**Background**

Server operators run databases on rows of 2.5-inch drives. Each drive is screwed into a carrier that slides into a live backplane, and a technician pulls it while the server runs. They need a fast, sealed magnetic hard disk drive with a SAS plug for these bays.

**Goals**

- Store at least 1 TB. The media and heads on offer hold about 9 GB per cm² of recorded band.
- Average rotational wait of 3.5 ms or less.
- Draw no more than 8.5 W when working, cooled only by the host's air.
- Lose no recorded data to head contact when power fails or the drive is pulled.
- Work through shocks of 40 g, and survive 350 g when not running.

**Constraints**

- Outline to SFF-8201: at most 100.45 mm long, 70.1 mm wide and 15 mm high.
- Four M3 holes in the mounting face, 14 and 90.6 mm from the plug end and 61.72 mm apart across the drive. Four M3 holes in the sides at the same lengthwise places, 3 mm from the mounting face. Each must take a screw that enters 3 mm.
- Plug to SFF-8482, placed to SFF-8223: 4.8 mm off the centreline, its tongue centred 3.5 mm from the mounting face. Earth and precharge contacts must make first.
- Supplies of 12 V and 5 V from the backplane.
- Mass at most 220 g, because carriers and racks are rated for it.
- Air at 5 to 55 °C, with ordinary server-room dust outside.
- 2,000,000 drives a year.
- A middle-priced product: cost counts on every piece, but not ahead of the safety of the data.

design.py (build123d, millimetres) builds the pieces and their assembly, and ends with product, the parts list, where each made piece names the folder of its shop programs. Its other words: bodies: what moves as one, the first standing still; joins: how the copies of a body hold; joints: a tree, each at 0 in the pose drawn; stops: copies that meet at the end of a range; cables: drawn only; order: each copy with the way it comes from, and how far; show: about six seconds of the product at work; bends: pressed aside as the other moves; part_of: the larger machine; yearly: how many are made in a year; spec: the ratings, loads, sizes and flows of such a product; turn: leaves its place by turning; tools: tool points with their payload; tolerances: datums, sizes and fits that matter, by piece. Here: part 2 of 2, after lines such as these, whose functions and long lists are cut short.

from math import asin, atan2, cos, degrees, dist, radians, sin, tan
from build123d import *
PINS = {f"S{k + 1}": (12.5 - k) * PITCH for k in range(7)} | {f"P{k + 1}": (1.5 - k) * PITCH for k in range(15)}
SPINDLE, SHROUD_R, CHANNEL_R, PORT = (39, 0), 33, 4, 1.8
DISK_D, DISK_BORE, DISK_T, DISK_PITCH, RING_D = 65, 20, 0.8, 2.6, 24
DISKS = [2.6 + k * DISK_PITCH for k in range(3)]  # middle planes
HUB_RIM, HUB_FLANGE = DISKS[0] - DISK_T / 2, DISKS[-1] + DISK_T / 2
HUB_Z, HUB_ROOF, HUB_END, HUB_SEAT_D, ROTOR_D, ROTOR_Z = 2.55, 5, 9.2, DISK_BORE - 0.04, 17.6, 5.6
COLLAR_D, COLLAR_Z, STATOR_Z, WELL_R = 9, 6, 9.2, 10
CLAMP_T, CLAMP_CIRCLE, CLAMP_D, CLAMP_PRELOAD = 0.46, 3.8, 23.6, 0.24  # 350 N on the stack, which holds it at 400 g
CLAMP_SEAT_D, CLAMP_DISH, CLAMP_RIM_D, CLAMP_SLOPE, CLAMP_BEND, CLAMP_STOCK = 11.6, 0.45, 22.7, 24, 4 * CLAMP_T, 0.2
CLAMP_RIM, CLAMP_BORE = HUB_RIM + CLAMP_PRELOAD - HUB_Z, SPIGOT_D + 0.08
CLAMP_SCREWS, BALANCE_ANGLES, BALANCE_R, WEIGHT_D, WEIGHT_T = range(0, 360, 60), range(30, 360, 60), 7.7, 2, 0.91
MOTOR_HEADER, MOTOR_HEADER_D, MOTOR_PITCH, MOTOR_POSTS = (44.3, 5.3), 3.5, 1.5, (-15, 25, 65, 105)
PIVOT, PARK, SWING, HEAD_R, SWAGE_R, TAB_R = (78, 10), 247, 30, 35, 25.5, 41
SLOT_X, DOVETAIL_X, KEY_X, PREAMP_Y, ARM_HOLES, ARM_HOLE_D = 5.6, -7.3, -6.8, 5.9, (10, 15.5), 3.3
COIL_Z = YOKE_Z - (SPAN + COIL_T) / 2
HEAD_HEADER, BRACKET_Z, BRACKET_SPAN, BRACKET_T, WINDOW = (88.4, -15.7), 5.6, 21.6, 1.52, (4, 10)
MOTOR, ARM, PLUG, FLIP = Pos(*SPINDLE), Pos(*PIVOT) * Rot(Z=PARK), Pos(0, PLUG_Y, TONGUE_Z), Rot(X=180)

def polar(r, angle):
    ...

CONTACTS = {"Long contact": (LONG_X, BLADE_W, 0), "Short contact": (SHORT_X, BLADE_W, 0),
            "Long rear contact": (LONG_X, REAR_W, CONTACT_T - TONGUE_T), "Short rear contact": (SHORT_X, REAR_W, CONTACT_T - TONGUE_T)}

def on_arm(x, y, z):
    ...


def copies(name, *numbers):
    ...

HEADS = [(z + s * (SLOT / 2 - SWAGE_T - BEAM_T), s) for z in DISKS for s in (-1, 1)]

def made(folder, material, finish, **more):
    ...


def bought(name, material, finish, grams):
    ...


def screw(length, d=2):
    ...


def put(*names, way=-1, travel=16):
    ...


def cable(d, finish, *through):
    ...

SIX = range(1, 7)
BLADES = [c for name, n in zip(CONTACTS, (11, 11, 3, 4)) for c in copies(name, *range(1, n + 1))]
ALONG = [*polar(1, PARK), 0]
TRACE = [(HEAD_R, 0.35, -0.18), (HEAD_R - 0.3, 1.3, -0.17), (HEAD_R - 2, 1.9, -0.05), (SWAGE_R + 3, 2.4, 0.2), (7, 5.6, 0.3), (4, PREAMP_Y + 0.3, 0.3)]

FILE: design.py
CARTRIDGE = "pivot cartridge 4 x 9 x 7, two preloaded ball bearings"
BEARING = "fluid dynamic bearing unit 3 x 7 x 6.7, 10000 rpm, grooved journals and thrust faces, 3 um gap, oil-filled and sealed"
STATOR = "wound spindle motor stator, 9 poles, 3 phases, 12 V 2.5 W, with sealed 4-way spring-contact header"

product = {
    "name": "2.5-inch SAS hard disk drive",
    "yearly": 2000000,

    "pieces": {
        "Base": made("base", "aluminium A380", "black paint"),  # electrocoated, with bright threads and seats
        "Cover": made("cover", "stainless steel 304", "stainless steel"),
        "Gasket": made("gasket", "TPE", "black rubber"),
        "Cover label": made("cover_label", "PET", "white plastic"),
        "Label": made("label", "PET", "white plastic"),
        "Large seal": made("large_seal", "PET", "#55585e plastic"),
        "Small seal": made("small_seal", "PET", "#55585e plastic"),
        "Hub": made("hub", "stainless steel 430", "stainless steel"),
        "Spacer": made("spacer", "stainless steel 430", "stainless steel"),  # grows with heat nearly as the glass does
        "Disk clamp": made("clamp", "stainless spring steel 301", "stainless steel", flexible=True),
        "Balance weight": made("balance_weight", "stainless steel 304", "stainless steel"),
        "Pivot post": made("pivot_post", "stainless steel 304", "stainless steel"),
        "Arm block": made("arm_block", "aluminium 6061-T6", "nickel"),
        "Coil carrier": made("coil_carrier", "PPS-GF40", "#3a3028 plastic"),
        "Swage plate": made("swage_plate", "stainless steel 304", "stainless steel"),
        "Suspension": made("suspension", "stainless spring steel 301", "stainless steel", flexible=True),
        "Flexure": made("flexure", "stainless spring steel 301", "stainless steel", flexible=True),
        "Yoke": made("yoke", "steel DC01", "nickel"),
        "Yoke post": made("yoke_post", "stainless steel 430", "stainless steel"),
        "Crash stop": made("crash_stop", "rubber FKM", "black rubber"),
        "Ramp": made("ramp", "acetal (POM)", "#e0a040 plastic"),
        "Header gasket": made("header_gasket", "rubber FKM", "black rubber"),
        "Header bracket": made("bracket", "stainless steel 304", "stainless steel"),
        "Cushion": made("cushion", "foam", "dark grey foam"),
        "Thermal pad": made("thermal_pad", "rubber", "grey rubber"),  # a soft, ceramic-filled elastomer of 2 W/mK
        "Board": made("board", "FR4", "#1d6b38 plastic"),
        "Plug housing": made("plug_housing", "PPS-GF40", "#33353b plastic"),
        **{name: made(name.lower().replace(" ", "_"), "brass C260", "gold") for name in CONTACTS},
        "Disk": bought("magnetic platter 65 x 20 x 0.8", "glass", "chrome", 6.1),
        "Slider": bought("read-write head slider 0.9 x 0.7 x 0.18", "ceramic", "black plastic", 0.001),
        "Bearing sleeve": bought(BEARING, "phosphor bronze", "bronze", 1.9),
        "Shaft": bought(BEARING, "stainless steel 420", "stainless steel", 0.5),
        "Stator": bought(STATOR, "copper", "copper", 3),
        "Motor header": bought(STATOR, "PPS-GF40", "black plastic", 0.1),
        "Rotor magnet": bought("bonded NdFeB ring magnet 17.6 x 15.5 x 3.6, 12 poles", "neodymium", "dark grey paint", 1.2),
        "Magnet": bought("NdFeB arc magnet, 2 poles, 1.5 thick", "neodymium", "nickel", 1.7),
        "Latch magnet": {"bought": "MAGNET 3x1.5"},
        "Latch pin": {"bought": "ISO2338 2x2"},
        "Voice coil": bought("self-bonded voice coil 8 ohm 12 V 1 W", "copper", "copper", 0.9),
        "Pivot inner": bought(CARTRIDGE, "stainless steel 420", "stainless steel", 0.6),
        "Pivot outer": bought(CARTRIDGE, "stainless steel 420", "stainless steel", 1.5),
        "Preamplifier": bought("6-channel head preamplifier on flex cable, 5 V 0.5 W", "polyimide", "#c87818 plastic", 0.3),  # one unit with the header
        "Head header": bought("sealed spring-contact header, 14 ways", "PPS-GF40", "black plastic", 1),
        "Ramp bush": bought("knurled compression limiter M2, 3.4 x 2.2 x 1.5", "brass C360", "brass", 0.07),
        "Controller": bought("SAS disk controller chip, BGA 14 x 14, 1.8 W", "epoxy", "black plastic", 0.6),
        "Motor driver": bought("spindle and voice coil driver chip, QFP 10 x 10, 0.8 W", "epoxy", "black plastic", 0.3),
        "Breather filter": bought("adhesive breather filter with carbon, 8 x 3", "PET", "white plastic", 0.1),
        "Recirculation filter": bought("electret filter pillow 10 x 7 x 2.2", "felt", "white felt", 0.03),  # of synthetic fleece
        "Clamp screw": screw(2.5, 1.6),
        **dict.fromkeys(("Board screw", "Yoke screw"), screw(3)),
        **dict.fromkeys(("Cover screw", "Plug screw", "Ramp screw", "Bracket screw"), screw(4)),
        "Post screw": screw(6),
    },
    "bodies": {
        "frame": ["Base-1"],
        "spindle": ["Hub-1", "Shaft-1", "Rotor magnet-1", "Disk clamp-1", *copies("Disk", 1, 2, 3), *copies("Spacer", 1, 2),
                    *copies("Clamp screw", *SIX), "Balance weight-1"],
        "actuator": ["Arm block-1", "Pivot outer-1", "Coil carrier-1", "Voice coil-1", "Latch pin-1", "Preamplifier-1",
                     *copies("Swage plate", *SIX), *copies("Suspension", *SIX), *copies("Flexure", *SIX), *copies("Slider", *SIX)],
    },
    "joins": [
        *[[c, "Base-1", "glue"] for c in ("Stator-1", "Motor header-1", "Bearing sleeve-1", "Cushion-1",
                                          "Large seal-1", *copies("Small seal", 1, 2), *copies("Thermal pad", 1, 2))],
        *[[c, "Cover-1", "glue"] for c in ("Breather filter-1", "Cover label-1")],
        ["Gasket-1", "Cover-1", "overmould"], ["Ramp-1", "Ramp bush-1", "overmould"],
        *[[c, "Board-1", "glue"] for c in copies("Label", 1, 2)],
        *[[c, "Board-1", "solder"] for c in ("Controller-1", "Motor driver-1", *BLADES)],
        *[["Plug housing-1", c, "overmould"] for c in BLADES],
        *[["Coil carrier-1", c, "overmould"] for c in ("Arm block-1", "Voice coil-1", "Latch pin-1")],
        ["Pivot post-1", "Base-1", "press"], ["Shaft-1", "Hub-1", "press"],
        ["Rotor magnet-1", "Hub-1", "glue"], ["Balance weight-1", "Hub-1", "glue"],
        ["Pivot outer-1", "Arm block-1", "glue"], ["Preamplifier-1", "Arm block-1", "glue"],
        *[[f"{c}-{k}", f"Yoke-{k}", "glue"] for c in ("Magnet", "Latch magnet") for k in (1, 2)],  # bonded in a nest, then magnetised
        *[[f"Yoke post-{k}", "Yoke-2", "press"] for k in (1, 2)],
        *[[f"Crash stop-{k}", f"Yoke post-{k}", "press"] for k in (1, 2)],
        *[[f"Swage plate-{k}", "Arm block-1", "press"] for k in SIX],  # a ball driven through them swages the bosses tight
        *[[f"Suspension-{k}", f"Swage plate-{k}", "weld"] for k in SIX],
        *[[f"Flexure-{k}", f"Suspension-{k}", "weld"] for k in SIX],  # laser spots in the root only
        *[[f"Slider-{k}", f"Flexure-{k}", "glue"] for k in SIX],
    ],
    "joints": [
        {"name": "spin", "type": "hinge", "on": "frame", "moves": "spindle", "at": [*SPINDLE, DISKS[-1]], "axis": [0, 0, -1]},
        {"name": "seek", "type": "hinge", "on": "frame", "moves": "actuator", "at": [*PIVOT, DISKS[1]], "axis": [0, 0, -1],
         "range": [0, SWING]},  # the latch magnets hold it at 0, and the coil's servo anywhere else
    ],
    "stops": [{"joint": "seek", "at": at, "between": ["Coil carrier-1", f"Crash stop-{k}"]} for k, at in ((1, 0), (2, SWING))],
    "bends": [[c, "Ramp-1"] for c in copies("Suspension", *SIX)],  # drawn as they fly; the ramp's crest lifts each tab by 0.3
    "cables": [
        *[cable(0.4, "#c87818 plastic", ["actuator", on_arm(4, PREAMP_Y + 0.4, z), ALONG], ["frame", [81, -6, z], [0, -1, 0]],
                ["frame", [HEAD_HEADER[0] - 5.1, HEAD_HEADER[1] + 2, z], [1, 0, 0]]) for z in (6.4, 6.8, 7.2, 7.6, 8, 8.4)],
        # the coil's two enamelled leads
        *[cable(0.2, "copper", ["actuator", on_arm(-9, y, COIL_Z), [0, 0, -1]], ["actuator", on_arm(-8.1, 2.9, z)], ["actuator", on_arm(-4.5, PREAMP_Y + 0.9, z)],
                ["actuator", on_arm(-1.5, PREAMP_Y + 0.7, z), ALONG]) for y, z in ((1.5, 5.9), (-1, 4.9))],
        *[cable(0.12, "copper", *[["actuator", on_arm(x, y, z + s * up)] for x, y, up in TRACE]) for z, s in HEADS],
        # the stator's three phases and star point
        *[cable(0.2, "copper", ["frame", list((MOTOR * Pos(*polar(7, a), STATOR_Z + 0.5)).position)],
                ["frame", list((Pos(*MOTOR_HEADER) * Pos(*polar(1.7, post), STATOR_Z + 0.5)).position)])
          for a, post in zip((10, 36, 50, 70), MOTOR_POSTS)],
    ],

    "order": [
        {"put": ["Base-1"]}, put("Pivot post-1"), put("Stator-1", "Motor header-1"),
        {"group": "hub", "steps": [{"put": ["Hub-1"]}, put("Rotor magnet-1", way=1)]},
        {"group": "rotor", "steps": [{"put": ["Bearing sleeve-1", "Shaft-1"]}, put("@hub")]},
        # the disks are pushed against the hub from three sides in turn, so that their play cancels
        put("@rotor"), put("Disk-3"), put("Spacer-2"), put("Disk-2"), put("Spacer-1"), put("Disk-1"), put("Disk clamp-1"),
        put(*copies("Clamp screw", *SIX)), put("Balance weight-1"),
        {"group": "lower yoke", "steps": [{"put": ["Yoke-1"]}, put("Magnet-1", "Latch magnet-1")]}, put("@lower yoke"), put("Yoke screw-1", way=1),
        {"group": "ramp", "steps": [{"put": ["Ramp bush-1"]}, put("Ramp-1")]}, put("@ramp"), put("Ramp screw-1"),
        *[{"group": f"head {k}", "steps": [{"put": [f"Swage plate-{k}"]}, *[put(f"{c}-{k}", way=-s) for c in ("Suspension", "Flexure", "Slider")]]}
          for k, (z, s) in zip(SIX, HEADS)],
        {"group": "head stack", "steps": [
            {"put": ["Arm block-1", "Voice coil-1", "Latch pin-1"]}, put("Coil carrier-1"), put("Pivot inner-1", "Pivot outer-1"),
            {"put": ["Preamplifier-1"], "from": [*polar(1, PARK + 90), 0], "travel": 10},
            *[{"put": [f"@head {k}"], "path": [[0, 0, -s * 0.4], [*polar(12, PARK), 0]]} for k, (z, s) in zip(SIX, HEADS)]]},
        put("@head stack") | {"turn": {"at": [*PIVOT, 0], "axis": [0, 0, 1], "angle": 11}},  # the tabs slide from their comb up the ramp's rear into the detent
        put("Header gasket-1"), put("Head header-1"), put("Header bracket-1"), put(*copies("Bracket screw", 1, 2)),
        {"group": "upper yoke", "steps": [{"put": ["Yoke-2"]}, put(*copies("Yoke post", 1, 2), way=1),
                                          put("Magnet-2", "Latch magnet-2", *copies("Crash stop", 1, 2), way=1)]},
        put("@upper yoke"), put(*copies("Post screw", 1, 2), way=1), put("Recirculation filter-1"),
        {"group": "cover", "steps": [{"put": ["Cover-1"]}, put("Gasket-1", way=1), put("Breather filter-1", way=1)]},
        put("@cover"), put(*copies("Cover screw", *SIX, 7)), put("Cover label-1"),
        put("Large seal-1", *copies("Small seal", 1, 2), "Cushion-1", *copies("Thermal pad", 1, 2), way=1),
        # the contacts enter the mould on their carrier strips, a row at a time
        {"group": "plug", "steps": [{"put": BLADES[:len(PINS)]}, *map(put, BLADES[len(PINS):]), put("Plug housing-1")]},
        {"group": "board", "steps": [{"put": ["Board-1"]}, put("Controller-1", "Motor driver-1"),
                                     {"put": ["@plug"], "from": [-1, 0, 0], "travel": 12}]},
        put("@board", way=1), put(*copies("Plug screw", 1, 2), *copies("Board screw", 1, 2, 3), *copies("Label", 1, 2), way=1),
    ],
    "show": [{"move": {"spin": 360}, "seconds": 1}, {"move": {"spin": 1440, "seek": SWING}, "seconds": 1.5, "steady": True},
             {"move": {"spin": 2160, "seek": 9}, "seconds": 1, "steady": True},
             {"move": {"spin": 2880, "seek": 24}, "seconds": 1, "steady": True}, {"move": {"spin": 3600, "seek": 0}, "seconds": 1.5}],
    "tolerances": {  # the heights that set the clamp's force; its bore stays as pierced
        "Disk clamp": {"datums": [[CLAMP_BORE, 0, 0]], "features": [{"at": [CLAMP_RIM_D / 2, 0, CLAMP_RIM], "place": 0.01},
                                                                    {"at": [0, 0, -CLAMP_T / 2], "size": "H10", "ra": 3.2}]},
        "Hub": {"datums": [[(DISK_BORE + RING_D) / 4, 0, HUB_FLANGE]], "features": [{"at": [BALANCE_R, 0, HUB_Z], "place": 0.01}]},
        "Spacer": {"datums": [[(DISK_BORE + RING_D) / 4, 0, 0]], "features": [{"at": [(DISK_BORE + RING_D) / 4, 0, DISK_PITCH - DISK_T], "place": 0.005}]}},
    "part_of": "server",
    "spec": {"size": [100.45, 69.85, 14.8], "grams": 195, "volts": 12, "watts": 7.5, "rpm": 10000, "celsius": [5, 55],  # also takes 5 V
             "mates": [["Base-1", "drive 2.5"], ["Plug housing-1", "SFF-8482 SAS plug"]],
             "swap": {"pull": [1, 0, 0], "grip": "Base-1", "tools": True},  # screwed to a carrier, which pulls out without a tool
             "air": {"in": [1, 0, 0], "watts": 7.5, "rise": 12}, "amps": {"Short contact-11": 0.5}},
}
